**Background**

A builder of semiconductor production machines needs a driven axis where a motor has no room in line with the shaft that it turns. It wants a servo motor with a right-angle gearbox, delivered as one unit with its leads. We build servo drives, with our own winding and machine shops.

**Goals**

- Give 6 N m at 600 rpm continuously and 21 N m at peak, with short runs at 1,200 rpm and less torque. It turns endlessly both ways.
- Run as a 400 W motor on the machine's amplifier: 200 V three-phase, 2.6 A rated, 9.1 A peak.
- Carry 1,000 N across the middle of the output shaft, for 15,000 hours at 600 rpm, and 500 N along it.
- Have at most 20 arcminutes of backlash at the output.
- Know its position over many turns after the supply has been off. The amplifier offers 5 V, an RS-485 pair and a 3.6 V battery line.
- Need no new grease in its life, and let none out.

**Constraints**

- 2,000 units a year.
- Without leads, at most 240 mm along the motor, 195 mm along the output shaft and 100 mm deep; at most 5 kg.
- The machine holds the unit by its output face alone: a 62 mm square flange, a 60 g6 pilot 19 mm long, and four M5 screws on a 68 mm circle, driven from the gearbox's side. The shaft is 16 h6, smooth, and 29 mm long beyond a 1.5 mm shoulder.
- The motor must be replaceable at the standard 60 mm servo face: pilot 50 by 3 mm, four 5.8 mm holes on a 70 mm circle, shaft 14 by 30 mm.
- The leads end in round plastic plugs, shell size 17 for signals and 11 for power.
- Our shop has no gear grinder. Teeth that it can't hob or broach must be milled, at module 2 or coarser.

**Design reasoning**

**What the output asks of the motor**

A 400 W motor at 3,000 rpm gives 400 / 314 = 1.27 N m. The output wants 600 rpm, so the ratio is 5. With an estimated efficiency of 93 per cent, 1.27 × 5 × 0.93 = 5.9 N m, so 6 N m needs 1.29. The 21 N m peak needs 4.52 N m from the motor. At 1,200 rpm the rotor turns at 6,000 rpm, which sets the load on its magnets and calls for balance.

**Turning the corner before gaining torque**

One bevel pair could do both jobs. At module 2, even a 12-tooth pinion needs a 60-tooth wheel, 120 mm across, and only 100 mm is allowed. So a 1:1 bevel pair turns the corner and a planetary stage gives 5:1.

The order matters. With the planetary stage first, the bevels would carry five times the torque, and their play would reach the output whole: 0.06 mm on a 20 mm radius is 10 arcminutes. With the bevels first, only a fifth of that arrives, 2 arcminutes. The planetary teeth add 0.03 mm on a 15 mm radius, 7 arcminutes, and the planets' needle bearings an estimated 6. The total is about 15; the other order gives about 23 and misses the target.

**Bevel gears that can be milled**

Both gears are alike: 20 straight teeth of module 2, 7 mm wide, in case-hardened 16MnCr5. At peak, 4.5 N m on the 17.5 mm mean radius is 257 N, or about 60 MPa at the tooth root. Straight teeth are the price of milling. At 3,000 rpm they meet at 6.3 m/s, and will be louder than spiral ones.

Each gear sits on a shaft in a matched pair of 7904 angular-contact bearings, back to back, which leaves no end play to upset the mesh. A shim of 0.3 to 0.7 mm behind each gear sets it.

**A planetary stage behind a 62 mm flange**

Sun, planets and ring have 24, 36 and 96 teeth of module 0.5, so the ratio is 1 + 96/24 = 5. Three planets run 15 mm from the axis. At peak each sun mesh carries 4.5 N m / 3 / 6 mm = 250 N, about 125 MPa at the sun's tooth root over 12 mm of face.

Unground teeth don't share load evenly by themselves, so the sun floats on a 5.5 mm waist and centres itself between the planets. The waist sees 138 MPa in torsion at peak.

The ring teeth are broached straight into the output housing, which is investment-cast in 42CrMo4 and induction hardened at the teeth. The broach must pass right through, but the output bearings' 47 mm seat is smaller than the ring teeth, 49 mm across at their roots. The pilot is therefore a separate stainless sleeve, pressed into a 52 mm bore after broaching. The teeth's tips are bored to 47.2 mm, 0.1 mm short of their full height, so that the lower bearing can pass them; on average 1.7 pairs of teeth still mesh.

A push on the shaft goes into the sleeve's shoulder; a pull hangs on the press fit. With the least interference, 0.04 mm, the sleeve's 2.5 mm wall presses on the housing with about 10 MPa over 2,900 mm². At a friction of 0.1 that holds an estimated 2.9 kN, against the 500 N asked. The fit also closes the bearing seats by an estimated 0.04 and 0.015 mm, so they are ground larger by a little more than that.

**Holding 1,000 N within the height**

Carrier and output shaft are one piece of 42CrMo4 in two 7204 B bearings, 20 × 47 × 14 mm, back to back. Their 40 degree contact lines meet the axis 44 mm apart, although the pair is only 30 mm long. Two deep-groove bearings of the same width with centres 44 mm apart would take 58 mm and make the unit 205 mm high, over the limit.

The load acts about 16.5 mm beyond the upper contact centre, so that bearing carries 1,000 × 60.5 / 44 = 1.38 kN. With a rating of about 13 kN it lasts (13 / 1.38)³ = 836 million turns, some 23,000 hours at 600 rpm. A 7004 B pair, 42 mm across, would make the unit 4 mm lower, but is rated at only about 10 kN. At 1.41 kN it would last (10 / 1.41)³ = 357 million turns, some 10,000 hours, and reach the 15,000 hours asked only up to about 870 N. At the root of the 16 mm shaft, 1,000 N × 14.5 mm gives 36 MPa in bending, and 21 N m gives 26 MPa in shear, before the effect of the 0.4 mm root radius. Even if that doubles both, they combine to 115 MPa, against some 300 that 42CrMo4 stands in fatigue.

**Joining a motor that can be replaced**

The motor shaft slides into a slit hub, and a split ring squeezes it with one M4 screw. A bellows coupling would align itself, but its second shaft end would have to stand between the seal and the motor shaft's tip. With 18 mm for that end the motor moves back about 30 mm, so the unit grows from 214.5 to about 244 mm and breaks the 240 mm limit. With a rigid clamp, the 52 mm neck and 50 mm motor pilot must align the shafts.

The clamp holds an estimated 14 N m, and 8.6 at the worst fit, against 4.5 at peak. A plugged hole in the adapter plate lets the key reach its screw.

**A 400 W motor in a 60 mm square**

The stator has twelve teeth and the rotor ten poles, with eighty 0.5 mm laminations each. A closed core would have to be wound through 2 mm slot mouths. Here the yoke is sheared up to a hinge behind each slot, and right through at one, so the core unrolls and each tooth is wound in the open with 54 turns of 0.56 mm wire. It is then rolled up and shrunk into the frame. The estimate is 1.45 N m at 2.6 A and 4.5 at 9.1 A, warm.

The magnets are bonded, and two aluminium cups also catch their ends. A 6202 bearing locates the shaft in front; a 6000 floats behind on a wave washer.

A glass disc on the rotor's end gives the absolute angle. The battery keeps a turn counter alive, which reads a small ring magnet on the same hub.

**What 2,000 a year makes of the pieces**

The elbow is sand-cast in A356, as a sand core forms its bent gear chamber in one piece. Both bearing cartridges then sit in 50 mm bores machined from its two faces. Iron would weigh 2.7 times as much. The motor frame is extruded 6063, cut to length and bored. Flange and rear bracket are die-cast A380, with 1 degree of draft outside and 3 in their ring pockets. Encoder cover and support are moulded. Shafts, hub and rings are turned, and their fits ground.

Corner grooves along the gearbox, and scallops under the flange, let a ball-ended key reach the mounting screws.

**Leads**

Both sockets sit on one side of the motor. Angled plugs lay the 7 mm signal lead and 6.3 mm power lead along it, and the deepest reaches 55 mm from the axis. Each lead makes one loop and they are tied together. An earth wire runs from the power socket to its own screw on the frame.

**Assembly and service**

The sun shaft in its sleeve drops into the elbow from above, and the input cover with hub and bevel gear goes in from the side. The output stage is lowered over the sun and held by four M4 screws from below. Adapter and clamp ring follow, then the motor: first its four M5 screws, then the clamp screw. Changing a motor means unplugging the leads and undoing the access plug, the clamp screw and those four screws. The gears keep their grease behind two lip seals and two O-rings.

**Check against the brief**

- 6 N m at 600 rpm: 6.7 by estimate, from 1.45 N m at 2.6 A; to be tested, with the motor's heating.
- 21 N m peak: 20.9 by calculation, so still open; the motor's core must grow slightly unless the efficiency tops 93.3 per cent.
- Endless turning: met, as nothing stops the shaft and no lead turns.
- 1,200 rpm: open. At 6,000 rpm the coils induce 1.45 / 2.6 / √3 × 628 = 202 V, all that the supply has. The buyer must say whether the amplifier can weaken the field; if not, the coils need fewer turns, and the core more iron to keep the peak torque. Then to be tested.
- Amplifier currents: matched by estimate; to be tested.
- 1,000 N for 15,000 hours: not shown. The upper output bearing's 23,000 leave out preload and the 500 N along the shaft; the pair's life must be worked out with both. 500 N along the shaft: to be tested.
- Backlash: about 15 arcminutes, estimated range 12 to 18; to be measured.
- Position with the supply off: provided for; to be tested.
- Grease for life, no leaks: to be tested.
- Size: met, 214.5 × 177 × 90 mm against 240 × 195 × 100.
- Mass: about 4.0 kg of the 5 allowed, an estimate; to be weighed.
- Gear teeth: met, with bevels milled at module 2 and the rest hobbed or broached.
- Output face: met, with a 62 mm flange, 60 g6 × 19 mm pilot, M5 holes on 68 mm and 16 h6 × 29 mm shaft.
- Motor face: met, with a 50 × 3 mm pilot, 5.8 mm holes on 70 mm and 14 × 30 mm shaft.
- Plugs: met, shells 17 and 11.

The weak spots are the noise of straight bevel teeth, and a backlash that ground planetary teeth would lower. The encoder sits on the motor, so the amplifier can't see that backlash.

design.py (build123d, millimetres) builds the pieces and their assembly, and ends with product, the parts list, where each made piece names the folder of its shop programs. Its other words: bodies: what moves as one, the first standing still; joins: how the copies of a body hold; joints: a tree, each at 0 in the pose drawn; couples: gears, screws, belts and cables; cables: drawn only; order: each copy with the way it comes from, and how far; show: about six seconds of the product at work; stands: false if it is held, hung or bolted down; mounted: what a wall, door or bench holds; part_of: the larger machine; in_place: wound, tied or threaded where it sits; yearly: how many are made in a year; spec: the ratings, loads, sizes and flows of such a product; drives: what moves each axis; tools: tool points with their payload; tolerances: datums, sizes and fits that matter, by piece. Part 1 of 3:

FILE: design.py
"""400 W AC servo motor with a right-angle gearbox: a 1:1 bevel pair and a 5:1 planetary stage."""
import math

from build123d import *


# ---- Layout. Stations along both gearbox axes run from the point where the axes cross.
BODY, BODY_ROUND = 70, 79  # the gearbox's section: a square inside a circle
AXIS_Z = BODY / 2
ELBOW_IN, ELBOW_UP = 40.5, 48  # the elbow's two faces
MOTOR_FACE, MOUNT_FACE = 82, 92.5
EDGE, BREAK = 0.5, 0.4  # lead-in chamfers, and broken outer edges
SLIDE, PRESS = 0.02, 0.04  # taken off, or added to, a shaft's diameter
SUN_PRESS, PILOT_PRESS = 0.02, 0.06  # added to the sun's shank and to the pilot sleeve, whose seats are ground
SEAT_OVER = (0.048, 0.02)  # added to the pilot sleeve's lower and upper bearing seat, which close by about 0.04 and 0.015 as it is pressed in
SHRINK = 0.1  # added to the stator, which the heated frame shrinks onto; 0.04 is left at 110 C
PIN_TIGHT, CUP_TIGHT, DOWEL_TIGHT = 0.03, 0.02, 0.02  # taken off the hole for an h6 planet pin, a drawn cup (N6) and an m6 dowel
CLEAR = {2.5: 2.9, 3: 3.4, 4: 4.5, 5: 5.5}  # clearance holes
PITCH = {2: 0.4, 2.5: 0.45, 3: 0.5, 4: 0.7, 5: 0.8}
BALL = 0.29  # a bearing's balls, as a share of its outside less its bore

# ---- Motor. Stations run back from its mounting face.
MOTOR, MOTOR_LENGTH = 60, 97.5
RELIEF_AT, RELIEF_R = 19.5, 5  # corner reliefs for the mounting screws
FLANGE_T, FLANGE_R = 7, 3.5
FRAME_END, BRACKET_END = 66.5, 74.5
MOTOR_PILOT, MOTOR_PILOT_L = 50, 3  # standard face of a 60 mm servo motor
MOTOR_PCD, MOTOR_HOLE = 70, 5.8  # standard face of a 60 mm servo motor
MOTOR_SHAFT, MOTOR_SHAFT_L = 14, 30  # standard shaft of a 400 W servo motor
TIE_AT, COVER_SCREW_AT = (26, -16), (16, -26)  # one of four through screws, one of four cover screws
DRAFT = 1  # on die castings and mouldings
STATOR_D, STATOR_BORE, STACK_AT, LAMINATION, LAMINATIONS = 55, 31, 19, 0.5, 80
STACK = LAMINATION * LAMINATIONS
SLOTS, TOOTH, SLOT_MOUTH, SHOE_TIP, SHOE_ROOT, SLOT_FLOOR = 12, 4.4, 2, 16.4, 17.2, 24.3
HINGE_HOLE, HINGE_WEB, OPEN_AT = 0.6, 0.5, 195  # behind each slot the yoke is sheared up to a hinge, and at one right through: the core unrolls for winding
SLIT = 0.01
STATOR_KEY, STATOR_KEY_H, STATOR_KEY_AT, KEY_PLAY = 2.5, 0.8, 22.5, 0.2  # a tab on the core and a groove in the frame turn the board toward the socket
PEG_H, STATOR_PEG, STATOR_PEG_AT, ROTOR_PEG, ROTOR_PEG_AT = 0.2, 1, 26, 1.5, 10.2  # half-sheared pegs lock each sheet to the next in the die
LINER = 0.13
INSULATOR_T, INSULATOR_H, INSULATOR_WALL, INSULATOR_W, CHEEK_H = 2, 6.3, 1, 9.2, 4.2  # 2 of creepage from coil to core
COIL_FROM, COIL_TO = SHOE_ROOT + LINER, SLOT_FLOOR - LINER
COIL_THIN, COIL_THICK, COIL_WIRE, TURNS = 2.15, 3.95, 0.56, 54  # 1.6 ohm a phase; warm, 1.45 N m at 2.6 A and 4.5 at 9.1 A
COIL_END_R = 20.3  # where the coil ends rise through the connection board
BOARD_T, RING_BOARD_D, RING_BOARD_BORE, RING_BOARD_HOLE = 1.6, 51, 34, 0.9  # it passes inside the bracket's spigot, with 3.6 free behind it
RING_BOARD_AT, RING_BOARD_TAB = STACK_AT + STACK + INSULATOR_H, (14, 27.6)  # the tab for the socket's pins: its width and reach
FRAME_STEP = 54  # the frame's bore in front of the stator
SPIGOT_L, BRACKET_SPIGOT_L = 3, 2
SPIGOT_BAND = [0, 0.019]  # a transition fit: these two spigots centre the rotor in the stator
ROTOR_D, CORE_D, CORE_BORE, POLES, MAGNET_W = 30, 25, 16, 10, 6.8
RIB_W, RIB_H = 0.8, 0.7  # between the magnets
RETAINER_T, RETAINER_LIP, RETAINER_BORE, RETAINER_RECESS = 2.5, 2, 28.4, (23, 0.3)  # the recess clears the last sheet's pegs
FRONT_BEARING, FRONT_BEARING_AT = (15, 35, 11), -1.5  # 6202
REAR_BEARING, REAR_BEARING_AT = (10, 26, 8), 62.5  # 6000
BOSS_D, BOSS_END, FLANGE_POCKET, FLANGE_FLOOR, FLANGE_HOLE = 40, 12.5, 51, 2.5, 22  # while the rotor is pressed in, a tube backs the bearing's inner ring through the hole
REAR_BOSS_D, BRACKET_POCKET, BRACKET_FLOOR, BRACKET_HOLE = 31.5, 52.6, 70.5, 16
WAVE_OD, WAVE_ID, WAVE_T, WAVE_H = 25.6, 21.4, 0.3, 1.4  # 2.5 high when free: 40 N as fitted
SHAFT_COLLAR, REAR_SHOULDER, STUB_D, STUB_END, STUB_THREAD = 19, 14, 8, 80.5, 7
# Bore circlip DIN 472: thickness, groove diameter, groove width, lug height, ring width, gap
CIRCLIP = {35: (1.5, 37, 1.6, 5.4, 3.4, 6.8)}

# ---- Encoder and motor connectors
COVER_H = MOTOR_LENGTH - BRACKET_END
COVER_CORE, COVER_ARM, COVER_WALL = 45, 24, 2  # a square with an arm on each side
COVER_LUG, COVER_POCKET, COVER_ROOF = 4.5, 4, 5.2  # screw lugs, and the roofs over the through screws
LOCK_WASHER = {2.5: (5, 0.6), 3: (5.6, 1)}  # captive spring washers: outside, thickness
SEMS = {"Through screw": (3, 75), "Cover screw": (3, 12), "Earth screw": (3, 5), "Board screw": (2.5, 16)}  # the screws that carry them
GASKET_T, GASKET_GAP, GASKET_BORE = 1, 0.8, 44
ENCODER_PILOT, ENCODER_PILOT_L = 30, 1.5
SUPPORT_D, SUPPORT_H, SUPPORT_WALL, SUPPORT_BOSS, SUPPORT_PCD = 43, 10, 1.6, 6, 37
DISC_D, DISC_BORE, DISC_T, DISC_AT = 28, 14, 1, 81.5
DISC_HUB_AT, DISC_HUB_FLANGE, DISC_HUB_FLANGE_T = 76.5, 20, 1.5
DISC_PLAY = 0.15  # taken off the hub's spigot, as room to centre the disc by its tracks
TURN_MAGNET = (6, 12, 1)  # its field lets the board count turns on the battery
ENCODER_BOARD_BORE, HEADER_AT, HEADER, HEADER_PITCH = 8, 13, (10.8, 5, 4.3), 1.25
PIGTAIL_TURN, PIGTAIL_R, PIGTAIL_END = -8, 2.9, 92.5  # the socket's wires lie in a loop, so that the cover lifts 35 before they are unplugged
SIGNAL_NOTCH, SIGNAL_SOCKET, SIGNAL_SCREWS = (12, 17), (22, 19.2, 4), 17
POWER_NOTCH, POWER_SOCKET, POWER_SCREWS, POWER_AT = (18, 7), (30, 16, 3), 24, 62.5
POWER_SKIRT, POWER_NOSE, POWER_LEDGE = 2.5, 2, (14, 4.4, 4)  # the socket also covers and fills a notch in the bracket; its pins stand on a ledge
PHASE_PITCH, PHASE_PIN, PHASE_PIN_AT, PIN_SPARE = 4.4, 0.8, 26.3, 1  # the board may lie 1 higher or lower on them; 2.6 of air to earthed metal
EARTH_X, EARTH_AT, EARTH_THREAD, TAG_T, TAG_L = -15.5, 50, 4.5, 0.3, 10.5  # the earth screw and its tag, on a bare spot beside the socket
PLUG_EAR, SIGNAL_PLUG_H, POWER_PLUG_H = 5, 21, 11
SIDE_LABEL, SIDE_LABEL_AT, NAMEPLATE, NAMEPLATE_AT, LABEL_T = (45, 18.5), 37, (30, 26), 23.5, 0.1

# ---- Adapter, coupling and input cover
COVER_T, NECK_D, NECK_L = 13, 52, 10
ADAPTER_AT = ELBOW_IN + COVER_T + NECK_L
ADAPTER_T = MOTOR_FACE - ADAPTER_AT
NECK_SPIGOT, NECK_THREAD, ADAPTER_BORE, ADAPTER_RECESS = 2, 7, 36, 3.3
ADAPTER_PCD, ADAPTER_SEAT, ADAPTER_SLOT = 44, 6.5, 6.5  # four M3, whose heads stay outside the clamp screw's sweep
ACCESS_D, ACCESS_COLLAR, ACCESS_SINK = 10, 15, 3  # M10 x 1 plug
CLAMP_AT, CLAMP_D, CLAMP_BORE, CLAMP_W, CLAMP_SLIT = 67, 32, 18, 11, 1.5
CLAMP_SCREW_X, CLAMP_SEAT, CLAMP_SINK = 10.4, 7, 7.5  # the screw's hole opens into the ring's bore, where it keys ring to hub
BALANCE_HOLE, BALANCE_AT, BALANCE_ANGLES = 3, 12.5, (170, 195, 220)  # against the 21 g mm of slit, screw pocket and keyways
HUB_END, HUB_FLOOR, HUB_SLIT, HUB_FLAT, HUB_FLAT_W = 78.5, 51, 1, 8.1, 6
HUB_SLIT_AT, HUB_STOP = 63, 20  # the slit runs on through the collar that stops the clamp ring, so that the jaws close easily
CARTRIDGE_D, CARTRIDGE_AT = 50, 26  # both bevel shafts come in cartridges of this size
BEVEL_BEARING, BEVEL_COLLAR = (20, 37, 9), 24  # 7904
HUB_BEARING_AT, SPACER_D, COVER_RIB = 34, 25, 31  # the hub runs in a matched pair, back to back, which has no end play
LOCK_THREAD, LOCK_BORE, LOCK_H, LOCK_PCD, LOCK_RELIEF = 40, 29, 7, 34, (40.4, 2)  # an M40 x 1 ring clamps that pair against its shoulder
INPUT_SEAL, INPUT_SEAL_AT = (22, 35, 7), 55
COVER_PCD, COVER_TURN, COVER_SINK, ELBOW_THREAD = 63, 30, (8, 5), 9.5
CORD, CORD_GROOVE, CORD_DEPTH, CORD_AT = 1.5, 2, 1.15, 35  # O-rings
DOWEL, DOWEL_L, DOWEL_SOCKET, DOWEL_HOLE_L, DOWEL_AT = 3, 8, 3.2, 6, (-31, 14)  # the dowels only clock what the spigots centre

# ---- Elbow and bevel stage
FLUTE_W, FLUTE_R, FLUTE_FLOOR = 13, 4, 36.5  # corner grooves that let a ball-ended key reach the mounting screws
FLUTES_UP, FLUTES_IN = (18.5, 12.5), (12.5, 5.5)  # their lengths from each face: outside the bend, where they end round, and inside, where they end square
CAST_BLEND = 2  # on all the elbow's cast edges
BACK_ANGLE, BACK_AT = 41, 14.5  # the slanted back, and its distance from where the axes cross
CHAMBER_D, CHAMBER_AT, SEAT_FLOOR = 46, -14, 15  # both seats are bored on past the gears' tips; the gears run in grease
LONG_SCREW, SHORT_SCREW, SCREW_SINK = (-18, 31, 65), (31, 18, 40), 8.5  # x, y, length; each on both sides
HOUSING_GRIP = 6  # thread that these screws take in the output housing
BEVEL_TEETH, BEVEL_MODULE, BEVEL_FACE = 20, 2, 7
BEVEL_ADDENDUM, BEVEL_DEDENDUM, BEVEL_BACKLASH, PRESSURE_ANGLE = 1.7, 2.2, 0.06, 20
BEVEL_CONE = BEVEL_TEETH * BEVEL_MODULE / math.sqrt(2)
BEVEL_FRONT, BEVEL_WEB, BEVEL_BACK, BEVEL_HUB, BEVEL_BORE = 16.7, 22.5, 25.5, 25, 12
SHIM_D, SHIM_T = 24, CARTRIDGE_AT - BEVEL_BACK  # on the gear's seat; 0.3 to 0.7 thick, picked to set the mesh
GEAR_SEAT_END, GEAR_SHOULDER, GEAR_THREAD = 17, 26.5, 9
KEY, KEY_L, KEY_IN_SHAFT, KEY_IN_HUB = 4, 8, 2.5, 1.8  # DIN 6885
GEAR_WASHER_D, GEAR_WASHER_T = 18, 4
SLEEVE_FLANGE, SLEEVE_FLANGE_T, SLEEVE_RECESS, NIP = 56, 4.5, 47, 0.03  # the flange is so much thicker than its ground seat in the output housing, which clamps it
# The sun's and the output's bearings are matched for a light preload. A ground rib lies between their outer rings, and between their inner ones
# a ring that is ground to the measured width of that rib, within 0.002
PAIR_GAP, PAIR_RIB, PAIR_RING_D = 2, 3, 26

# ---- Planetary stage and output
MODULE, SUN_TEETH, PLANET_TEETH, PLANETS, BACKLASH = 0.5, 24, 36, 3, 0.03  # with the bevels' share and the needles' play, about 15 arcminutes at the output
RING_LEAD, RING_SHORT = 1.2, 0.2  # the chamfer that leads the planets into the ring, and what its bore is larger by, so that the lower output bearing passes the teeth
RING_TEETH = SUN_TEETH + 2 * PLANET_TEETH
RATIO = 1 + RING_TEETH / SUN_TEETH
ORBIT = MODULE * (SUN_TEETH + PLANET_TEETH) / 2
PLANET_W, THRUST_D, THRUST_T, PIN_L = 12, 14, 0.5, 24
NEEDLE_BEARING_BORE, NEEDLE_BEARING_OD, NEEDLE_BEARING_L = 8, 12, 10  # HK0810
NEEDLE_BEARING_NEEDLE, NEEDLE_BEARING_N, NEEDLE_BEARING_WALL = 1.5, 15, 0.5
CARRIER_AT, CARRIER_D, CHEEK, CARRIER_BORE = 49, 45, 5, 16
WINDOW_W, WINDOW_R, WINDOW_FLOOR, WINDOW_PLAY = 23, 3.2, 3.5, 0.3
WINDOW_AT, WINDOW_H = CARRIER_AT + CHEEK, PLANET_W + 2 * THRUST_T
SUN_SHANK, SUN_SHANK_AT, SUN_SHANK_L, SUN_CLEAR = 7, 27.5, 8.5, 7.5  # the sun is pressed into the bottom of its shaft, and clears the bore above
QUILL, QUILL_R = 5.5, 2  # it floats on this waist, 0.03 for 65 N, and so centres itself between the planets
OUTPUT_BEARING, OUTPUT_BEARING_AT, OUTPUT_SHOULDER = (20, 47, 14), 74, 26
NUT_AT = OUTPUT_BEARING_AT + 2 * OUTPUT_BEARING[2] + PAIR_GAP
OUTPUT_SEAL, NUT_H, NUT_PITCH, NUT_RELIEF = (30, 52, 7), 7.5, 1, (18.5, 1.5)
NUT_PILOT, NUT_PILOT_L, NUT_UNDERCUT = 20.01, 2, 20.4  # a ground bore centres the nut on the bearings' journal
NUT_HOLE, NUT_HOLE_L, NUT_PCD = 2.5, 3, 25  # for a pin spanner
HOUSING_H = MOUNT_FACE - ELBOW_UP
MOUNT, MOUNT_T, MOUNT_R = 62, 5, 3  # standard flange of a size 60 servo gearbox
MOUNT_PCD, MOUNT_HOLE = 68, 5.5  # standard flange of a size 60 servo gearbox
TAPER_AT, CONE_AT, CONE_TOP = 18, 13, 73.5  # above the housing's foot its flats and corners draw in
SCALLOP_W, SCALLOP_R, SCALLOP_FLOOR, SCALLOP_SWEEP, SCALLOP_AT = 18, 6, 29.3, 20, 24.5
PILOT, PILOT_L = 60, 19  # standard pilot of a size 60 servo gearbox
PILOT_RELIEF, PILOT_RELIEF_AT, PILOT_RELIEF_R = 59.4, 1.4, 3  # a shallow cove at its foot
PILOT_SEAT = 52  # the ring teeth are broached right through, so the pilot is a sleeve pressed in after
SHAFT, SHAFT_L, SHAFT_STEP, SHAFT_STEP_L = 16, 29, 17, 1.5  # standard shaft of a size 60 servo gearbox
SHAFT_ROOT_R = 0.4
SHAFT_THREAD, SHAFT_THREAD_L = 5, 12.5
SHAFT_END = MOUNT_FACE + PILOT_L + SHAFT_STEP_L + SHAFT_L

# ---- Leads
SIGNAL_LEAD, POWER_LEAD, SLEEVE_D = 7, 6.3, 7.8
BIG_RING, BIG_RIBS = (31.5, 34.5, 51, 60.5), (8, 5.5)  # core, over the ribs, from, to; their number and width
BIG_SHELL, BIG_BODY = [(15, 0), (17.5, 3), (17.5, 11), (25.5, 26.5), (26.5, 36.5)], [(28.5, 36.5), (28.5, 51), (21.5, 51), (21.5, 66)]
BIG_GRIP = (27.8, 26.5, 36.5)  # ribs on the backshell: over them, from, to
BIG_NOTCH, BIG_NOTCH_AT, BIG_NOTCH_TURN = 1.6, 37.5, -75  # the window of the catch that holds the backshell
BAR_AT, BAR_W, BAR_L, BAR_SCREWS, BAR_Y = 6, 6, 25, 19, 8.5  # the cable clamp
SMALL_RING, SMALL_RIBS = (20.5, 22.5, 23, 37), (10, 2.8)
SMALL_SHELL, SMALL_BODY = [(9.5, 0), (10.5, 11), (11.5, 11), (12, 15), (14.5, 23)], [(14, 23), (14, 41)]
SMALL_GRIP = (12, 1, 10)
TIE_BUNDLE, BIG_STRAP, SMALL_STRAP = 20, (3.6, 1.2, 6.2, 5.5, 2.5), (2.5, 1, 4.5, 3.2, 0.6)  # width, thickness, head, its height, cut end

BOTTOM = (Align.CENTER, Align.CENTER, Align.MIN)
TOP = (Align.CENTER, Align.CENTER, Align.MAX)


# ---------------------------------------------------------------- shared sketches and features
def polar(radius, degrees):
    return radius * math.cos(math.radians(degrees)), radius * math.sin(math.radians(degrees))


def circle_of(diameter, count, start=0):
    return [polar(diameter / 2, start + 360 * k / count) for k in range(count)]


def four_of(x, y):
    return [(x, y), (-y, x), (-x, -y), (y, -x)]


def half_section(corners):
    """(radius, z) points of a closed list of corners, each (diameter, z) or (diameter, z, chamfer)."""
    plain = [Vector(c[0] / 2, c[1]) for c in corners]
    points = []
    for k, (corner, p) in enumerate(zip(corners, plain)):
        beside = (plain[k - 1], plain[(k + 1) % len(plain)])
        points += [p + (q - p).normalized() * corner[2] for q in beside] if len(corner) > 2 else [p]
    return [(p.X, p.Y) for p in points]


def turned(corners):
    """The sketch that is revolved about z for a round piece."""
    with BuildSketch(Plane.XZ) as sketch:
        with BuildLine():
            Polyline(*half_section(corners), close=True)
        make_face()
    return sketch.sketch


def ring(bore, outside, z, width):
    return turned([(bore, z), (outside, z), (outside, z + width), (bore, z + width)])


def circlip_groove(bore, z):
    return ring(bore - 1, CIRCLIP[bore][1], z, CIRCLIP[bore][2])


def pair_rib(seat, z, over=(0, 0)):
    """The corners of the rib in a seat of that size, from its top down to its underside at z; over: added to the seat below and above it."""
    return [(seat + over[1], z + PAIR_GAP), (seat - 2 * PAIR_RIB, z + PAIR_GAP), (seat - 2 * PAIR_RIB, z), (seat + over[0], z)]


def point_of(diameter):
    """Length of a 140 degree drill point."""
    return diameter / 2 * math.tan(math.radians(20))


def drill_depth(size, thread):
    return thread + 2 * PITCH[size]


def tapped(size, thread):
    """A blind tapped hole from z = 0 down."""
    core, depth = size - PITCH[size], drill_depth(size, thread)
    with BuildPart() as hole:
        revolve(turned([(0, 0), (size, 0), (size, -thread), (core, -thread), (core, -depth), (0, -depth - point_of(core))]), Axis.Z)
    return hole.part


def drilled(size, depth):
    """A blind hole from z = 0 down."""
    with BuildPart() as hole:
        revolve(turned([(0, 0), (size, 0), (size, -depth), (0, -depth - point_of(size))]), Axis.Z)
    return hole.part


def clipped_square(side):
    with BuildSketch() as sketch:
        Rectangle(side, side)
        Circle(BODY_ROUND / 2, mode=Mode.INTERSECT)
    return sketch.sketch


def flute(length, square=False):
    """A corner groove, drawn on +x, from above z = 0 down to its round or square end."""
    with BuildPart() as groove:
        with BuildSketch(Plane.YZ.offset(FLUTE_FLOOR)):
            if square:
                Rectangle(FLUTE_W, 2 * (length + FLUTE_W))
            else:
                SlotOverall(2 * (length + FLUTE_W), FLUTE_W, rotation=90)
        extrude(amount=2 * FLUTE_R)
        fillet(groove.faces().sort_by(Axis.X)[0].edges() + (groove.edges().filter_by(Axis.X) if square else []), FLUTE_R)
    return groove.part.translate((0, 0, FLUTE_W))


def motor_outline():
    with BuildSketch() as sketch:
        Rectangle(MOTOR, MOTOR)
        with GridLocations(2 * RELIEF_AT + MOTOR, 2 * RELIEF_AT + MOTOR, 2, 2):
            RectangleRounded(MOTOR, MOTOR, RELIEF_R, mode=Mode.SUBTRACT)
        fillet([v for v in sketch.vertices() if max(abs(v.X), abs(v.Y)) > MOTOR / 2 - 0.01], 0.8)
    return sketch.sketch


def cover_outline(inset=0):
    with BuildSketch() as sketch:
        RectangleRounded(COVER_CORE - 2 * inset, COVER_CORE - 2 * inset, RELIEF_R - inset)
        with PolarLocations(0, 2, angular_range=180):
            RectangleRounded(MOTOR - 2 * inset, COVER_ARM - 2 * inset, 1.5)
        fillet([v for v in sketch.vertices() if abs(abs(v.X) + abs(v.Y) - (COVER_CORE + COVER_ARM) / 2 + 2 * inset) < 0.01], 1)
    return sketch.sketch


def involute(angle):
    return math.tan(angle) - angle


def half_tooth(teeth, radius, thinner):
    """Half the angle, in degrees, that a spur tooth takes up at that radius."""
    angle = math.radians(PRESSURE_ANGLE)
    here = math.acos(min(1, MODULE * teeth / 2 * math.cos(angle) / radius))
    return math.degrees((math.pi / 2 - thinner / MODULE) / teeth + involute(angle) - involute(here))


def tooth_space(teeth):
    """The space between two teeth of a spur gear, on +x."""
    pitch = MODULE * teeth / 2
    root, tip = pitch - 1.25 * MODULE, pitch + 1.1 * MODULE
    side = [polar(r, 180 / teeth - half_tooth(teeth, r, BACKLASH / 2)) for r in (root + 0.4 * MODULE, pitch, tip)]
    with BuildSketch() as space:
        with BuildLine():
            for way in (1, -1):
                ThreePointArc(*[(x, way * y) for x, y in side])
            ThreePointArc(side[0], (root, 0), (side[0][0], -side[0][1]))
            Line(side[-1], (side[-1][0], -side[-1][1]))
        make_face()
    return space.sketch


def ring_flank(points):
    """(radius, degrees from the middle of the space) of so many points on the involute of a ring tooth, from its tip to its root."""
    tip, root = MODULE * (RING_TEETH / 2 - 1) - 0.1, MODULE * (RING_TEETH / 2 + 1.25)
    return [(r, half_tooth(RING_TEETH, r, -BACKLASH / 2)) for r in (tip + (root - tip) * k / (points - 1) for k in range(points))]


def ring_space():
    """The space between two teeth of the ring gear, on +x."""
    side = [polar(*point) for point in ring_flank(3)]
    with BuildSketch() as space:
        with BuildLine():
            for way in (1, -1):
                ThreePointArc(*[(x, way * y) for x, y in side])
            for x, y in (side[0], side[-1]):
                Line((x, y), (x, -y))
        make_face()
    return space.sketch


def bevel_point(height, scale=1):
    """Diameter and z of a point at that height over the pitch cone, at the heel or scaled toward the apex."""
    return 2 * scale * (BEVEL_CONE + height) / math.sqrt(2), scale * (BEVEL_CONE - height) / math.sqrt(2)


def bevel_half_space(height):
    """Half the width of the space between two bevel teeth at the heel: a spherical involute."""
    pitch = math.radians(45)
    base = math.asin(math.sin(pitch) * math.cos(math.radians(PRESSURE_ANGLE)))
    roll = lambda cone: math.acos(math.cos(cone) / math.cos(base)) / math.sin(base) - math.acos(math.tan(base) / math.tan(cone))
    radius, z = bevel_point(height)[0] / 2, bevel_point(height)[1]
    half = 0
    for _ in range(4):
        cone = max(math.atan2(math.hypot(radius, half), z), base + 1e-9)
        half = radius * math.tan((math.pi / 2 + BEVEL_BACKLASH / 2 / BEVEL_MODULE) / BEVEL_TEETH + roll(cone) - roll(pitch))
    return half


def bevel_space():
    """Half of that space's outline, as (half width, height), from the round root up to over the tip."""
    fillet_h = 0.35 * BEVEL_DEDENDUM
    start, end = fillet_h - BEVEL_DEDENDUM, BEVEL_ADDENDUM + 0.2
    root = [(bevel_half_space(start) * math.sin(a), start - fillet_h * math.cos(a)) for a in (k * math.pi / 8 for k in range(4))]
    return root + [(bevel_half_space(h), h) for h in (start + (end - start) * k / 7 for k in range(8))]


# ---------------------------------------------------------------- motor
FRONT_CLIP_AT = FRONT_BEARING_AT + FRONT_BEARING[2]
FLANGE_TURNED = [(FLANGE_HOLE, -MOTOR_PILOT_L), (MOTOR_PILOT - SLIDE, -MOTOR_PILOT_L, EDGE), (MOTOR_PILOT - SLIDE, 0), (2 * MOTOR, 0),
                 (2 * MOTOR, FLANGE_T), (FRAME_STEP, FLANGE_T), (FRAME_STEP, FLANGE_T + SPIGOT_L, EDGE),
                 (BOSS_D + 2, FLANGE_T + SPIGOT_L), (BOSS_D + 2, BOSS_END), (FRONT_BEARING[1], BOSS_END, 0.3),
                 (FRONT_BEARING[1], FRONT_BEARING_AT), (FRONT_BEARING[1] - 6, FRONT_BEARING_AT), (FRONT_BEARING[1] - 6, FRONT_BEARING_AT - 0.3),
                 (FLANGE_HOLE, FRONT_BEARING_AT - 0.3)]


def cored_ring(inside, outside, floor, mouth):
    """A cast ring pocket with 3 degrees of draft and round corners; its diameters hold at the mouth."""
    lean, way = 2 * math.tan(math.radians(3)), math.copysign(1, mouth - floor)
    deep, over = abs(mouth - floor) * lean, mouth + 5 * way
    with BuildSketch(Plane.XZ) as pocket:
        Polygon(*[(d / 2, z) for d, z in ((inside + deep, floor), (outside - deep, floor), (outside + 5 * lean, over), (inside - 5 * lean, over))], align=None)
        fillet([v for v in pocket.vertices() if abs(v.Y - floor) < 0.01], 1.2)
    return pocket.sketch


def flange_outside(stock=0):
    with BuildPart() as block:
        with BuildSketch(Plane.XY.offset(-stock)):
            RectangleRounded(MOTOR, MOTOR, FLANGE_R)
        extrude(amount=FLANGE_T + 2 * stock, taper=DRAFT)
    return block.part


def make_motor_flange():
    with BuildPart() as flange:
        add(flange_outside())
        with Locations((0, 0, -MOTOR_PILOT_L)):
            Cylinder(FRAME_STEP / 2 + 1, MOTOR_PILOT_L + BOSS_END, align=BOTTOM)
        revolve(turned(FLANGE_TURNED), Axis.Z, mode=Mode.INTERSECT)
        revolve(cored_ring(BOSS_D, FLANGE_POCKET, FLANGE_FLOOR, FLANGE_T + SPIGOT_L), Axis.Z, mode=Mode.SUBTRACT)
        revolve(circlip_groove(FRONT_BEARING[1], FRONT_CLIP_AT), Axis.Z, mode=Mode.SUBTRACT)
        with Locations(*circle_of(MOTOR_PCD, 4, 45)):
            Hole(MOTOR_HOLE / 2)
        with Locations(*four_of(*TIE_AT)):
            Hole(3 / 2)
    return flange.part


FRAME_L = FRAME_END - FLANGE_T
FRAME_TURNED = [(FRAME_STEP, 0, EDGE), (2 * MOTOR, 0), (2 * MOTOR, FRAME_L), (STATOR_D, FRAME_L, EDGE), (STATOR_D, STACK_AT - FLANGE_T), (FRAME_STEP, STACK_AT - FLANGE_T)]


def stator_key(play=0):
    with BuildSketch() as key:
        with PolarLocations(STATOR_D / 2 - STATOR_KEY_H, 1, STATOR_KEY_AT):
            RectangleRounded(4 * STATOR_KEY_H + 2 * play, STATOR_KEY + play, 0.4)
    return key.sketch


def make_motor_frame():
    with BuildPart() as frame:
        extrude(motor_outline(), FRAME_L)
        revolve(turned(FRAME_TURNED), Axis.Z, mode=Mode.INTERSECT)
        extrude(stator_key(KEY_PLAY), FRAME_L, mode=Mode.SUBTRACT)
        with Locations(Plane((EARTH_X, MOTOR / 2, EARTH_AT - FLANGE_T), z_dir=(0, 1, 0))):
            add(tapped(3, EARTH_THREAD), mode=Mode.SUBTRACT)
        with Locations(*four_of(*TIE_AT)):
            Hole(CLEAR[3] / 2)
        with BuildSketch(Plane.XZ.offset(-MOTOR / 2)):  # for the power socket and its screws
            with Locations((0, FRAME_L)):
                RectangleRounded(POWER_NOTCH[0], 2 * POWER_NOTCH[1], 2.5)
            with Locations(*[(side * POWER_SCREWS / 2, POWER_AT - FLANGE_T) for side in (-1, 1)]):
                Circle(2.5 / 2)
        extrude(amount=MOTOR / 4, mode=Mode.SUBTRACT)
    return frame.part


BRACKET_T = BRACKET_END - FRAME_END
REAR_SEAT_FROM, REAR_SEAT_TO = REAR_BEARING_AT - FRAME_END, REAR_BEARING_AT + REAR_BEARING[2] + WAVE_H - FRAME_END
BRACKET_TURNED = [(REAR_BEARING[1], REAR_SEAT_FROM, EDGE), (REAR_BOSS_D + 2, REAR_SEAT_FROM), (REAR_BOSS_D + 2, -BRACKET_SPIGOT_L),
                  (STATOR_D, -BRACKET_SPIGOT_L, EDGE), (STATOR_D, 0), (2 * MOTOR, 0), (2 * MOTOR, BRACKET_T),
                  (ENCODER_PILOT, BRACKET_T), (ENCODER_PILOT, BRACKET_T + ENCODER_PILOT_L, EDGE), (BRACKET_HOLE, BRACKET_T + ENCODER_PILOT_L),
                  (BRACKET_HOLE, REAR_SEAT_TO), (REAR_BEARING[1], REAR_SEAT_TO)]


def bracket_outside(stock=0):
    with BuildPart() as block:
        with BuildSketch(Plane.XY.offset(-stock)):
            add(motor_outline())
        extrude(amount=BRACKET_T + 2 * stock, taper=DRAFT)
    return block.part


def bracket_notch(past=1):
    """The cast notch for the power socket, through the spigot and down to the pocket's floor."""
    deep, inside = BRACKET_FLOOR - REAR_BEARING_AT, MOTOR / 3
    with BuildPart() as notch:
        with BuildSketch(Plane.XZ.offset(-inside)):
            with Locations((0, REAR_SEAT_FROM)):
                Trapezoid(POWER_NOTCH[0] + 2 * deep * math.tan(math.radians(2 * DRAFT)), deep, 90 - 2 * DRAFT, align=(Align.CENTER, Align.MIN))
        extrude(amount=inside - MOTOR / 2 - past)
        fillet(notch.edges().filter_by(Axis.Y).group_by(Axis.Z)[-1], 1.2)
    return notch.part


def make_rear_bracket():
    with BuildPart() as bracket:
        add(bracket_outside())
        with Locations((0, 0, REAR_SEAT_FROM)):
            Cylinder(STATOR_D / 2 + 1, BRACKET_T + ENCODER_PILOT_L - REAR_SEAT_FROM, align=BOTTOM)
        revolve(turned(BRACKET_TURNED), Axis.Z, mode=Mode.INTERSECT)
        revolve(cored_ring(REAR_BOSS_D, BRACKET_POCKET, BRACKET_FLOOR - FRAME_END, -BRACKET_SPIGOT_L), Axis.Z, mode=Mode.SUBTRACT)
        add(bracket_notch(), mode=Mode.SUBTRACT)
        with Locations(*four_of(*TIE_AT)):
            Hole(CLEAR[3] / 2)
        with Locations(*four_of(*COVER_SCREW_AT)):
            Hole(3 / 2)
        with Locations(*circle_of(SUPPORT_PCD, 3, -90)):
            Hole(2.5 / 2)
    return bracket.part


HALF_SLOT = math.radians(180 / SLOTS)
HINGE_AT = (STATOR_D + SHRINK - HINGE_HOLE) / 2 - HINGE_WEB
STATOR_PEGS, ROTOR_PEGS = circle_of(2 * STATOR_PEG_AT, SLOTS), circle_of(2 * ROTOR_PEG_AT, POLES // 2)


def slot_middle(x, off=0):
    """The point at x that lies so far beside the middle line of the first slot."""
    return x, x * math.tan(HALF_SLOT) - off / math.cos(HALF_SLOT)


TOOTH_SIDE = [slot_middle(SHOE_TIP, SLOT_MOUTH / 2), (SHOE_ROOT, TOOTH / 2), (SLOT_FLOOR, TOOTH / 2)]  # from the shoe's tip to the slot's floor


def slot_corners():
    """One stator slot between the tooth on +x and the next, as corners from mouth to mouth."""
    side = [slot_middle(STATOR_BORE / 2 - 1, SLOT_MOUTH / 2), *TOOTH_SIDE]
    across = lambda x, y: (x * math.cos(2 * HALF_SLOT) + y * math.sin(2 * HALF_SLOT), x * math.sin(2 * HALF_SLOT) - y * math.cos(2 * HALF_SLOT))
    return side + [slot_middle(SLOT_FLOOR)] + [across(*p) for p in side[::-1]]


def stator_outline():
    with BuildSketch() as sketch:
        Circle((STATOR_D + SHRINK) / 2)
        add(stator_key())
    return sketch.sketch


def make_stator_lamination():
    with BuildPart() as lamination:
        with BuildSketch():
            add(stator_outline())
            Circle(STATOR_BORE / 2, mode=Mode.SUBTRACT)
            with PolarLocations(0, SLOTS):
                Polygon(*slot_corners(), align=None, mode=Mode.SUBTRACT)
            with PolarLocations(HINGE_AT, SLOTS, 180 / SLOTS):
                Circle(HINGE_HOLE / 2, mode=Mode.SUBTRACT)
                Rectangle(HINGE_AT - SLOT_FLOOR, SLIT, align=(Align.MAX, Align.CENTER), mode=Mode.SUBTRACT)
            with PolarLocations(HINGE_AT, 1, OPEN_AT):
                Rectangle(HINGE_HOLE + HINGE_WEB, HINGE_HOLE, align=(Align.MIN, Align.CENTER), mode=Mode.SUBTRACT)
        extrude(amount=LAMINATION)
        with Locations(*STATOR_PEGS):
            Cylinder(STATOR_PEG / 2, LAMINATION + PEG_H, align=BOTTOM)
            Cylinder(STATOR_PEG / 2, PEG_H, align=BOTTOM, mode=Mode.SUBTRACT)
    return lamination.part


def make_end_insulator():
    """Caps one end of the tooth on +x."""
    inside, outside = SHOE_ROOT - INSULATOR_WALL, SLOT_FLOOR + INSULATOR_WALL
    side = [slot_middle(inside, SLOT_MOUTH / 2), *TOOTH_SIDE, (SLOT_FLOOR, INSULATOR_W / 2), (outside, INSULATOR_W / 2)]
    with BuildPart() as insulator:
        with BuildSketch():
            Polygon(*[(x, -y) for x, y in side], *side[::-1], align=None)
        extrude(amount=INSULATOR_T)
        for x, wide, high in ((inside, TOOTH, CHEEK_H), (SLOT_FLOOR, INSULATOR_W, INSULATOR_H)):  # the cheek keeps the coil out of the bore, and the wall carries the board
            with BuildSketch(Plane.XY.offset(INSULATOR_T)):
                with Locations((x + INSULATOR_WALL / 2, 0)):
                    Rectangle(INSULATOR_WALL, wide)
            extrude(amount=high - INSULATOR_T, taper=DRAFT)
    return insulator.part


def make_slot_liner():
    """Folded right round one side of a coil after winding: it covers shoe, tooth, floor, the next phase and the slot's mouth."""
    with BuildPart() as liner:
        with BuildSketch():
            outside = Polygon(*TOOTH_SIDE, slot_middle(SLOT_FLOOR, 0.02), slot_middle(SHOE_TIP, 0.02), align=None)
            offset(outside, -LINER, kind=Kind.INTERSECTION, mode=Mode.SUBTRACT)
        extrude(amount=STACK / 2 + INSULATOR_T, both=True)
    return liner.part


COIL_ENDS = [polar(COIL_END_R, side * 90 / SLOTS) for side in (-1, 1)]


def make_coil():
    wide, long = TOOTH + 2 * LINER, STACK + 2 * INSULATOR_T
    with BuildPart() as coil:
        for x, build in ((COIL_FROM, COIL_THIN), (COIL_TO, COIL_THICK)):
            with BuildSketch(Plane.YZ.offset(x)):
                RectangleRounded(wide + 2 * build, long + 2 * build, build)
        loft(ruled=True)
        Box(2 * STATOR_D, wide, long, mode=Mode.SUBTRACT)
        with Locations(*[(x, y, long / 2) for x, y in COIL_ENDS]):
            Cylinder(COIL_WIRE / 2, INSULATOR_H - INSULATOR_T + BOARD_T, align=BOTTOM)
    return coil.part


PHASE_PINS = [((k - 1) * PHASE_PITCH, PHASE_PIN_AT) for k in range(3)]


def make_connection_board():
    with BuildPart() as board:
        with BuildSketch() as outline:
            Circle(RING_BOARD_D / 2)
            Rectangle(*RING_BOARD_TAB, align=(Align.CENTER, Align.MIN))
            fillet(outline.vertices().filter_by(lambda v: v.Y > RING_BOARD_BORE / 2), 1)
            Circle(RING_BOARD_BORE / 2, mode=Mode.SUBTRACT)
            with Locations(*circle_of(2 * COIL_END_R, 2 * SLOTS, 90 / SLOTS)):
                Circle(RING_BOARD_HOLE / 2, mode=Mode.SUBTRACT)
            with Locations(*PHASE_PINS):
                Circle(PHASE_PIN / 2 + 0.1, mode=Mode.SUBTRACT)
        extrude(amount=BOARD_T)
    return board.part


CORE_FROM, CORE_TO = STACK_AT - RETAINER_T, STACK_AT + STACK + RETAINER_T + EDGE
MOTOR_SHAFT_TURNED = [(0, -MOTOR_SHAFT_L), (MOTOR_SHAFT - SLIDE, -MOTOR_SHAFT_L, EDGE), (MOTOR_SHAFT - SLIDE, FRONT_BEARING_AT - 1),
                      (FRONT_BEARING[0], FRONT_BEARING_AT), (FRONT_BEARING[0], FRONT_CLIP_AT), (SHAFT_COLLAR, FRONT_CLIP_AT, 0.3),
                      (SHAFT_COLLAR, CORE_FROM, 0.3), (CORE_BORE + PRESS, CORE_FROM), (CORE_BORE + PRESS, CORE_TO, EDGE), (REAR_SHOULDER, CORE_TO),
                      (REAR_SHOULDER, REAR_BEARING_AT), (REAR_BEARING[0], REAR_BEARING_AT), (REAR_BEARING[0], REAR_BEARING_AT + REAR_BEARING[2] + EDGE, EDGE),
                      (STUB_D - SLIDE, REAR_BEARING_AT + REAR_BEARING[2] + EDGE), (STUB_D - SLIDE, STUB_END, EDGE), (0, STUB_END)]


def make_motor_shaft():
    with BuildPart() as shaft:  # the seat of the rotor core is knurled, and drawn plain
        revolve(turned(MOTOR_SHAFT_TURNED), Axis.Z)
        with Locations((0, 0, STUB_END)):
            add(tapped(3, STUB_THREAD), mode=Mode.SUBTRACT)
    return shaft.part


def make_rotor_lamination():
    with BuildPart() as lamination:
        with BuildSketch():
            Circle(CORE_D / 2)
            with PolarLocations(CORE_D / 2, POLES, 180 / POLES):
                Rectangle(2 * RIB_H, RIB_W)
            Circle(CORE_BORE / 2, mode=Mode.SUBTRACT)
        extrude(amount=LAMINATION)
        with Locations(*ROTOR_PEGS):
            Cylinder(ROTOR_PEG / 2, LAMINATION + PEG_H, align=BOTTOM)
            Cylinder(ROTOR_PEG / 2, PEG_H, align=BOTTOM, mode=Mode.SUBTRACT)
    return lamination.part


def make_magnet():
    step = RETAINER_BORE - 0.1
    with BuildPart() as magnet:
        revolve(turned([(CORE_D, 0), (step, 0), (step, RETAINER_LIP), (ROTOR_D, RETAINER_LIP), (ROTOR_D, STACK - RETAINER_LIP),
                        (step, STACK - RETAINER_LIP), (step, STACK), (CORE_D, STACK)]), Axis.Z)
        Box(ROTOR_D, MAGNET_W, STACK, align=(Align.MIN, Align.CENTER, Align.MIN), mode=Mode.INTERSECT)
    return magnet.part


RETAINER_TURNED = [(CORE_BORE, -RETAINER_T, 0.3), (ROTOR_D, -RETAINER_T, 0.3), (ROTOR_D, RETAINER_LIP - 0.1), (RETAINER_BORE, RETAINER_LIP - 0.1),
                   (RETAINER_BORE, 0), (RETAINER_RECESS[0], 0), (RETAINER_RECESS[0], -RETAINER_RECESS[1]), (CORE_BORE, -RETAINER_RECESS[1], 0.3)]


def make_magnet_retainer():
    with BuildPart() as retainer:
        revolve(turned(RETAINER_TURNED), Axis.Z)
    return retainer.part


# ---------------------------------------------------------------- encoder
DISC_SEAT, DISC_HUB_L = DISC_AT - DISC_HUB_AT, DISC_AT + DISC_T - DISC_HUB_AT
DISC_HUB_TURNED = [(STUB_D, 0, 0.3), (DISC_BORE, 0, 0.3), (DISC_BORE, DISC_SEAT - DISC_HUB_FLANGE_T), (DISC_HUB_FLANGE, DISC_SEAT - DISC_HUB_FLANGE_T),
                   (DISC_HUB_FLANGE, DISC_SEAT), (DISC_BORE - DISC_PLAY, DISC_SEAT), (DISC_BORE - DISC_PLAY, DISC_HUB_L, 0.3), (TURN_MAGNET[0] - 0.05, DISC_HUB_L),
                   (TURN_MAGNET[0] - 0.05, DISC_HUB_L + TURN_MAGNET[2], 0.2), (CLEAR[3], DISC_HUB_L + TURN_MAGNET[2]), (CLEAR[3], STUB_END - DISC_HUB_AT), (STUB_D, STUB_END - DISC_HUB_AT)]


def make_encoder_hub():
    with BuildPart() as hub:
        revolve(turned(DISC_HUB_TURNED), Axis.Z)
    return hub.part


def make_code_disc():
    with BuildPart() as disc:
        revolve(turned([(DISC_BORE, 0, 0.2), (DISC_D, 0), (DISC_D, DISC_T), (DISC_BORE, DISC_T)]), Axis.Z)
    return disc.part


def make_turn_magnet():
    bore, outside, thick = TURN_MAGNET
    with BuildPart() as magnet:
        revolve(turned([(bore, 0, 0.2), (outside, 0), (outside, thick), (bore, thick, 0.2)]), Axis.Z)
    return magnet.part


SUPPORT_SCREWS = circle_of(SUPPORT_PCD, 3, -90)


def make_encoder_support():
    lean, bore = 2 * SUPPORT_H * math.tan(math.radians(DRAFT)), SUPPORT_D - 2 * SUPPORT_WALL
    with BuildPart() as support:
        revolve(turned([(ENCODER_PILOT + 0.1, 0, 0.3), (SUPPORT_D - lean, 0), (SUPPORT_D, SUPPORT_H), (bore, SUPPORT_H),
                        (bore - lean, SUPPORT_WALL), (ENCODER_PILOT + 0.1, SUPPORT_WALL)]), Axis.Z)
        fillet(support.edges().filter_by(GeomType.CIRCLE).filter_by_position(Axis.Z, 1, 2).sort_by(SortBy.RADIUS)[-1], SUPPORT_WALL / 2)
        with Locations(*SUPPORT_SCREWS):
            Cone(SUPPORT_BOSS / 2 - 0.25, SUPPORT_BOSS / 2 - 0.25 - lean / 2, SUPPORT_H, align=BOTTOM)
            Cone(CLEAR[2.5] / 2 - 0.1, CLEAR[2.5] / 2, SUPPORT_H, align=BOTTOM, mode=Mode.SUBTRACT)
    return support.part


def make_encoder_board():
    with BuildPart() as board:
        with BuildSketch():
            Circle(SUPPORT_D / 2)
            Circle(ENCODER_BOARD_BORE / 2, mode=Mode.SUBTRACT)
            with Locations(*SUPPORT_SCREWS):
                Circle(2.7 / 2, mode=Mode.SUBTRACT)
        extrude(amount=BOARD_T)
    return board.part


def make_cover_gasket():
    with BuildPart() as gasket:
        with BuildSketch():
            add(cover_outline())
            Circle(GASKET_BORE / 2, mode=Mode.SUBTRACT)
        extrude(amount=GASKET_T)
    return gasket.part


def cover_corner(y):
    """The patch of the motor's outline round a screw at (26, y), beside an arm of the cover."""
    with BuildSketch() as patch:
        add(motor_outline())
        with Locations((MOTOR / 2, math.copysign(COVER_ARM / 2 + MOTOR / 4, y))):
            Rectangle(MOTOR - COVER_CORE + 2, MOTOR / 2 + 3, mode=Mode.INTERSECT)
    return patch.sketch


def cover_block(inset, top):
    with BuildPart() as block:
        with BuildSketch(Plane.XY.offset(GASKET_GAP)):
            add(cover_outline(inset))
        extrude(amount=top - GASKET_GAP)
        draft(block.faces().filter_by(Axis.Z, reverse=True), Plane.XY.offset(GASKET_GAP), DRAFT)
    return block.part


def make_encoder_cover():
    with BuildPart() as cover:
        add(cover_block(0, COVER_H))
        chamfer(cover.faces().sort_by(Axis.Z)[-1].edges(), EDGE)
        for y, foot, top in ((-COVER_SCREW_AT[0], COVER_POCKET, COVER_ROOF), (COVER_SCREW_AT[0], GASKET_GAP, COVER_LUG)):
            with BuildSketch(Plane.XY.offset(foot)):
                with PolarLocations(0, 4):
                    add(cover_corner(y))
            extrude(amount=top - foot)
        with Locations(*four_of(*COVER_SCREW_AT)):  # feet that stop the gasket's squeeze
            Cylinder(3, GASKET_GAP, align=BOTTOM)
            Hole(CLEAR[3] / 2)
        hollow = cover_block(COVER_WALL, COVER_H - COVER_WALL)
        add(hollow.fillet(0.6, hollow.faces().sort_by(Axis.Z)[-1].edges()), mode=Mode.SUBTRACT)
        with BuildSketch(Plane.XZ.offset(-MOTOR / 2 - 1)):  # for the encoder socket
            Trapezoid(SIGNAL_NOTCH[0] + 1, SIGNAL_NOTCH[1], 90 - 1.5 * DRAFT, align=(Align.CENTER, Align.MIN))
        extrude(amount=3 * COVER_WALL, mode=Mode.SUBTRACT)
    return cover.part


# ---------------------------------------------------------------- adapter and input
ADAPTER_TURNED = [(NECK_D, 0, EDGE), (BODY_ROUND, 0), (BODY_ROUND, ADAPTER_T), (MOTOR_PILOT, ADAPTER_T, EDGE), (MOTOR_PILOT, ADAPTER_T - ADAPTER_RECESS),
                  (ADAPTER_BORE, ADAPTER_T - ADAPTER_RECESS), (ADAPTER_BORE, NECK_SPIGOT), (NECK_D, NECK_SPIGOT)]
ADAPTER_SCREWS = circle_of(ADAPTER_PCD, 4)

ACCESS_AT = (CLAMP_SCREW_X, MOTOR / 2, CLAMP_AT + CLAMP_W / 2 - ADAPTER_AT)


def make_adapter_plate():
    with BuildPart() as plate:
        revolve(turned(ADAPTER_TURNED), Axis.Z)
        Box(MOTOR, MOTOR, ADAPTER_T, align=BOTTOM, mode=Mode.INTERSECT)
        chamfer(plate.faces().sort_by(Axis.Z)[0].outer_wire().edges(), BREAK)
        with BuildSketch(Plane.XY.offset(ADAPTER_SEAT)):  # pockets for the screw heads
            with PolarLocations(0, 2, angular_range=180):
                SlotCenterToCenter(ADAPTER_PCD, ADAPTER_SLOT)
        extrude(amount=ADAPTER_T, mode=Mode.SUBTRACT)
        with Locations(*ADAPTER_SCREWS):
            Hole(CLEAR[3] / 2)
        with Locations(*circle_of(MOTOR_PCD, 4, 45)):
            Hole(5 / 2)
        with Locations(Plane(ACCESS_AT, z_dir=(0, 1, 0))):  # the key reaches the clamp screw here
            CounterBoreHole(ACCESS_D / 2, ACCESS_COLLAR / 2, ACCESS_SINK, MOTOR / 2 - 5)
    return plate.part


NECK_END = COVER_T + NECK_L + NECK_SPIGOT
HUB_COLLAR_AT = HUB_BEARING_AT + 2 * BEVEL_BEARING[2]
COVER_SHOULDER, COVER_SEAT = HUB_COLLAR_AT - ELBOW_IN, HUB_BEARING_AT + EDGE - ELBOW_IN
INPUT_COVER_TURNED = [(LOCK_THREAD, CARTRIDGE_AT - ELBOW_IN, EDGE), (CARTRIDGE_D - SLIDE, CARTRIDGE_AT - ELBOW_IN, EDGE), (CARTRIDGE_D - SLIDE, 0),
                      (BODY_ROUND, 0), (BODY_ROUND, COVER_T), (NECK_D - SLIDE, COVER_T), (NECK_D - SLIDE, NECK_END, EDGE), (INPUT_SEAL[1], NECK_END, EDGE),
                      (INPUT_SEAL[1], INPUT_SEAL_AT - ELBOW_IN), (COVER_RIB, INPUT_SEAL_AT - ELBOW_IN), (COVER_RIB, COVER_SHOULDER), (BEVEL_BEARING[1], COVER_SHOULDER),
                      (BEVEL_BEARING[1], COVER_SEAT, EDGE), (LOCK_THREAD, COVER_SEAT)]
COVER_SCREWS = circle_of(COVER_PCD, 4, COVER_TURN)
LOCK_RELIEF_AT = COVER_SEAT - LOCK_RELIEF[1]


def fluted_square():
    with BuildSketch() as sketch:
        add(clipped_square(BODY))
        with PolarLocations(FLUTE_FLOOR + FLUTE_W / 2, 4, 45):
            RectangleRounded(FLUTE_W, FLUTE_W, FLUTE_R, mode=Mode.SUBTRACT)
    return sketch.sketch


def make_input_cover():
    with BuildPart() as cover:
        revolve(turned(INPUT_COVER_TURNED), Axis.Z)
        extrude(fluted_square(), BODY, both=True, mode=Mode.INTERSECT)
        for z in (0, COVER_T):
            chamfer(cover.faces().filter_by(Plane.XY).filter_by_position(Axis.Z, z - 0.01, z + 0.01)[0].outer_wire().edges(), BREAK)
        revolve(ring(LOCK_THREAD - 1, LOCK_RELIEF[0], LOCK_RELIEF_AT, LOCK_RELIEF[1]), Axis.Z, mode=Mode.SUBTRACT)
        revolve(ring(CARTRIDGE_D - 2 * CORD_DEPTH, NECK_D, CORD_AT - ELBOW_IN - CORD_GROOVE / 2, CORD_GROOVE), Axis.Z, mode=Mode.SUBTRACT)
        with Locations(*[(x, y, COVER_T) for x, y in COVER_SCREWS]):
            CounterBoreHole(CLEAR[4] / 2, COVER_SINK[0] / 2, COVER_SINK[1], COVER_T)
        with Locations(*[(x, y, NECK_END) for x, y in ADAPTER_SCREWS]):
            add(tapped(3, NECK_THREAD), mode=Mode.SUBTRACT)
        with Locations(Location(DOWEL_AT) * Rot(180, 0, 0)):
            add(drilled(DOWEL_SOCKET, DOWEL_HOLE_L), mode=Mode.SUBTRACT)
    return cover.part


GEAR_SEAT = [(BEVEL_BORE - SLIDE, GEAR_SEAT_END, EDGE), (BEVEL_BORE - SLIDE, GEAR_SHOULDER), (BEVEL_BEARING[0], GEAR_SHOULDER, EDGE)]
TRACK_END = INPUT_SEAL_AT + INPUT_SEAL[2]
HUB_TURNED = [(0, GEAR_SEAT_END), *GEAR_SEAT, (BEVEL_BEARING[0], HUB_COLLAR_AT), (BEVEL_COLLAR, HUB_COLLAR_AT, 0.3), (BEVEL_COLLAR, HUB_COLLAR_AT + 2, 0.3),
              (INPUT_SEAL[0], HUB_COLLAR_AT + 2), (INPUT_SEAL[0], TRACK_END), (HUB_STOP, HUB_SLIT_AT), (HUB_STOP, CLAMP_AT, 0.2),
              (CLAMP_BORE - SLIDE, CLAMP_AT), (CLAMP_BORE - SLIDE, HUB_END, 0.3), (MOTOR_SHAFT, HUB_END, EDGE), (MOTOR_SHAFT, HUB_FLOOR), (0, HUB_FLOOR)]
KEY_AT = (BEVEL_FRONT + BEVEL_BACK) / 2 + 0.4


def keyway():
    """The gear seat's keyway on +y, open to the shaft's end."""
    with BuildPart() as way:
        with BuildSketch(Plane.XZ.offset(KEY_IN_SHAFT - BEVEL_BORE / 2)):
            with Locations((0, KEY_AT - KEY_L / 2)):
                SlotOverall(2 * KEY_L, KEY, rotation=90)
        extrude(amount=-KEY)
    return way.part


def make_input_hub():
    with BuildPart() as hub:
        revolve(turned(HUB_TURNED), Axis.Z)
        add(keyway(), mode=Mode.SUBTRACT)
        with Locations(Pos(0, 0, GEAR_SEAT_END) * Rot(180, 0, 0)):
            add(tapped(4, GEAR_THREAD), mode=Mode.SUBTRACT)
        with Locations((0, 0, HUB_SLIT_AT)):
            Box(2 * CLAMP_BORE, HUB_SLIT, HUB_END, align=BOTTOM, mode=Mode.SUBTRACT)
        with BuildSketch(Plane.XZ):  # the clamp screw lies in this recess
            with Locations((HUB_FLAT + HUB_FLAT_W / 2, CLAMP_AT + CLAMP_W / 2)):
                Circle(HUB_FLAT_W / 2)
        extrude(amount=CLAMP_BORE, both=True, mode=Mode.SUBTRACT)
    return hub.part


CLAMP_TURNED = [(CLAMP_BORE, 0, EDGE), (CLAMP_D, 0, EDGE), (CLAMP_D, CLAMP_W, EDGE), (CLAMP_BORE, CLAMP_W, EDGE)]


def make_clamp_ring():
    with BuildPart() as clamp:
        revolve(turned(CLAMP_TURNED), Axis.Z)
        Box(CLAMP_D, CLAMP_SLIT, CLAMP_W, align=(Align.MIN, Align.CENTER, Align.MIN), mode=Mode.SUBTRACT)
        with Locations(Plane((CLAMP_SCREW_X, CLAMP_D / 2, CLAMP_W / 2), z_dir=(0, 1, 0))):
            CounterBoreHole(CLEAR[4] / 2, CLAMP_SINK / 2, CLAMP_D / 2 - CLAMP_SEAT, CLAMP_D / 2)
            Hole(4 / 2)
        with Locations(*[polar(BALANCE_AT, angle) for angle in BALANCE_ANGLES]):
            Hole(BALANCE_HOLE / 2)
    return clamp.part


SPACER_L = HUB_BEARING_AT - CARTRIDGE_AT
SPACER_TURNED = [(BEVEL_BEARING[0] + 0.1, 0, 0.3), (SPACER_D, 0, 0.3), (SPACER_D, SPACER_L, 0.3), (BEVEL_BEARING[0] + 0.1, SPACER_L, 0.3)]


def make_bearing_spacer():
    with BuildPart() as spacer:
        revolve(turned(SPACER_TURNED), Axis.Z)
    return spacer.part


LOCK_TURNED = [(LOCK_BORE, 0, EDGE), (LOCK_THREAD, 0, 0.7), (LOCK_THREAD, LOCK_H, 0.7), (LOCK_BORE, LOCK_H, EDGE)]


def make_lock_ring():
    with BuildPart() as lock:
        revolve(turned(LOCK_TURNED), Axis.Z)
        with Locations(*[Pos(x, y) * Rot(180, 0, 0) for x, y in circle_of(LOCK_PCD, 4)]):
            add(drilled(NUT_HOLE, NUT_HOLE_L), mode=Mode.SUBTRACT)
    return lock.part


# ---------------------------------------------------------------- elbow and bevel stage
INPUT_FACE = Plane((-ELBOW_IN, 0, 0), x_dir=(0, 0, 1), z_dir=(-1, 0, 0))
ALONG_BACK = Vector(math.cos(math.radians(BACK_ANGLE)), 0, math.sin(math.radians(BACK_ANGLE)))
OUT_OF_BACK = Vector(ALONG_BACK.Z, 0, -ALONG_BACK.X)
HOUSING_SCREWS = [(x, side * y, length) for x, y, length in (LONG_SCREW, SHORT_SCREW) for side in (-1, 1)]


def elbow_outside(section, stock=0):
    """Two legs of that section, a web across the inside of the bend, and the slanted back."""
    with BuildPart() as web:
        with BuildSketch(INPUT_FACE.offset(BODY / 2 - ELBOW_IN)):
            add(section)
            Rectangle(BODY, BODY, align=(Align.MIN, Align.CENTER), mode=Mode.INTERSECT)
        extrude(amount=BODY / 2, dir=Vector(1, 0, 1).normalized())
        split(bisect_by=Plane.XY.offset(BODY / 2), keep=Keep.BOTTOM)
    with BuildPart() as elbow:
        with BuildSketch(INPUT_FACE.offset(stock)):
            add(section)
        extrude(amount=-ELBOW_IN - stock)
        extrude(section, ELBOW_UP + stock)
        Box(BODY / 2, BODY, BODY / 2, align=(Align.MIN, Align.CENTER, Align.MAX))
        add(web.part)
        with BuildSketch(Plane(OUT_OF_BACK * (BACK_AT - BODY / 2), x_dir=OUT_OF_BACK, z_dir=ALONG_BACK)):
            Rectangle(2 * BODY, 2 * BODY, align=(Align.MIN, Align.CENTER))
            add(section, mode=Mode.SUBTRACT)
        extrude(amount=2 * BODY, both=True, mode=Mode.SUBTRACT)
    return elbow.part


def chamber(past=1):
    """The cored gear chamber: a bent tube from face to face."""
    first, second = Vector(CHAMBER_AT / OUT_OF_BACK.X, 0, 0), Vector(0, 0, CHAMBER_AT / OUT_OF_BACK.Z)
    with BuildPart() as room:
        with BuildLine() as path:
            FilletPolyline((-ELBOW_IN - past, 0, 0), first, second, (0, 0, ELBOW_UP + past), radius=CHAMBER_D / 2 + 1)
        with BuildSketch(INPUT_FACE.offset(past)):
            Circle(CHAMBER_D / 2)
        sweep(path=path.line)
    return room.part


def make_elbow():
    seat = [(0, 0), (CARTRIDGE_D + 4 * EDGE, 0), (CARTRIDGE_D, -2 * EDGE)]
    with BuildPart() as elbow:
        add(elbow_outside(clipped_square(BODY)))
        machined = elbow.faces().sort_by(Axis.X)[0].edges() + elbow.faces().sort_by(Axis.Z)[-1].edges()
        fillet([e for e in elbow.edges() if e not in machined], CAST_BLEND)
        add(chamber(), mode=Mode.SUBTRACT)
        for face, depth, lengths, inside in ((INPUT_FACE, ELBOW_IN, FLUTES_IN, 0), (Plane.XY.offset(ELBOW_UP), ELBOW_UP, FLUTES_UP, 180)):
            floor = SEAT_FLOOR - depth
            revolve(face * Plane.XY.location * turned(seat + [(CARTRIDGE_D, floor), (0, floor)]), Axis(face.origin, face.z_dir), mode=Mode.SUBTRACT)
            for length, turn in zip(lengths, (180 - inside, inside)):
                with Locations(face), PolarLocations(0, 2, turn - 45, 180):
                    add(flute(length, square=turn == inside), mode=Mode.SUBTRACT)
            with Locations(face), Locations(DOWEL_AT):
                add(drilled(DOWEL - DOWEL_TIGHT, DOWEL_HOLE_L), mode=Mode.SUBTRACT)
        with Locations(INPUT_FACE), Locations(*COVER_SCREWS):
            add(tapped(4, ELBOW_THREAD), mode=Mode.SUBTRACT)
        for x, y, length in HOUSING_SCREWS:
            with Locations(Pos(x, y, -BODY / 2) * Rot(180, 0, 0)):
                CounterBoreHole(CLEAR[4] / 2, SCREW_SINK / 2, BODY / 2 + ELBOW_UP + HOUSING_GRIP - length, 2 * BODY)
    return elbow.part


BEVEL_TOE = 1 - BEVEL_FACE / BEVEL_CONE
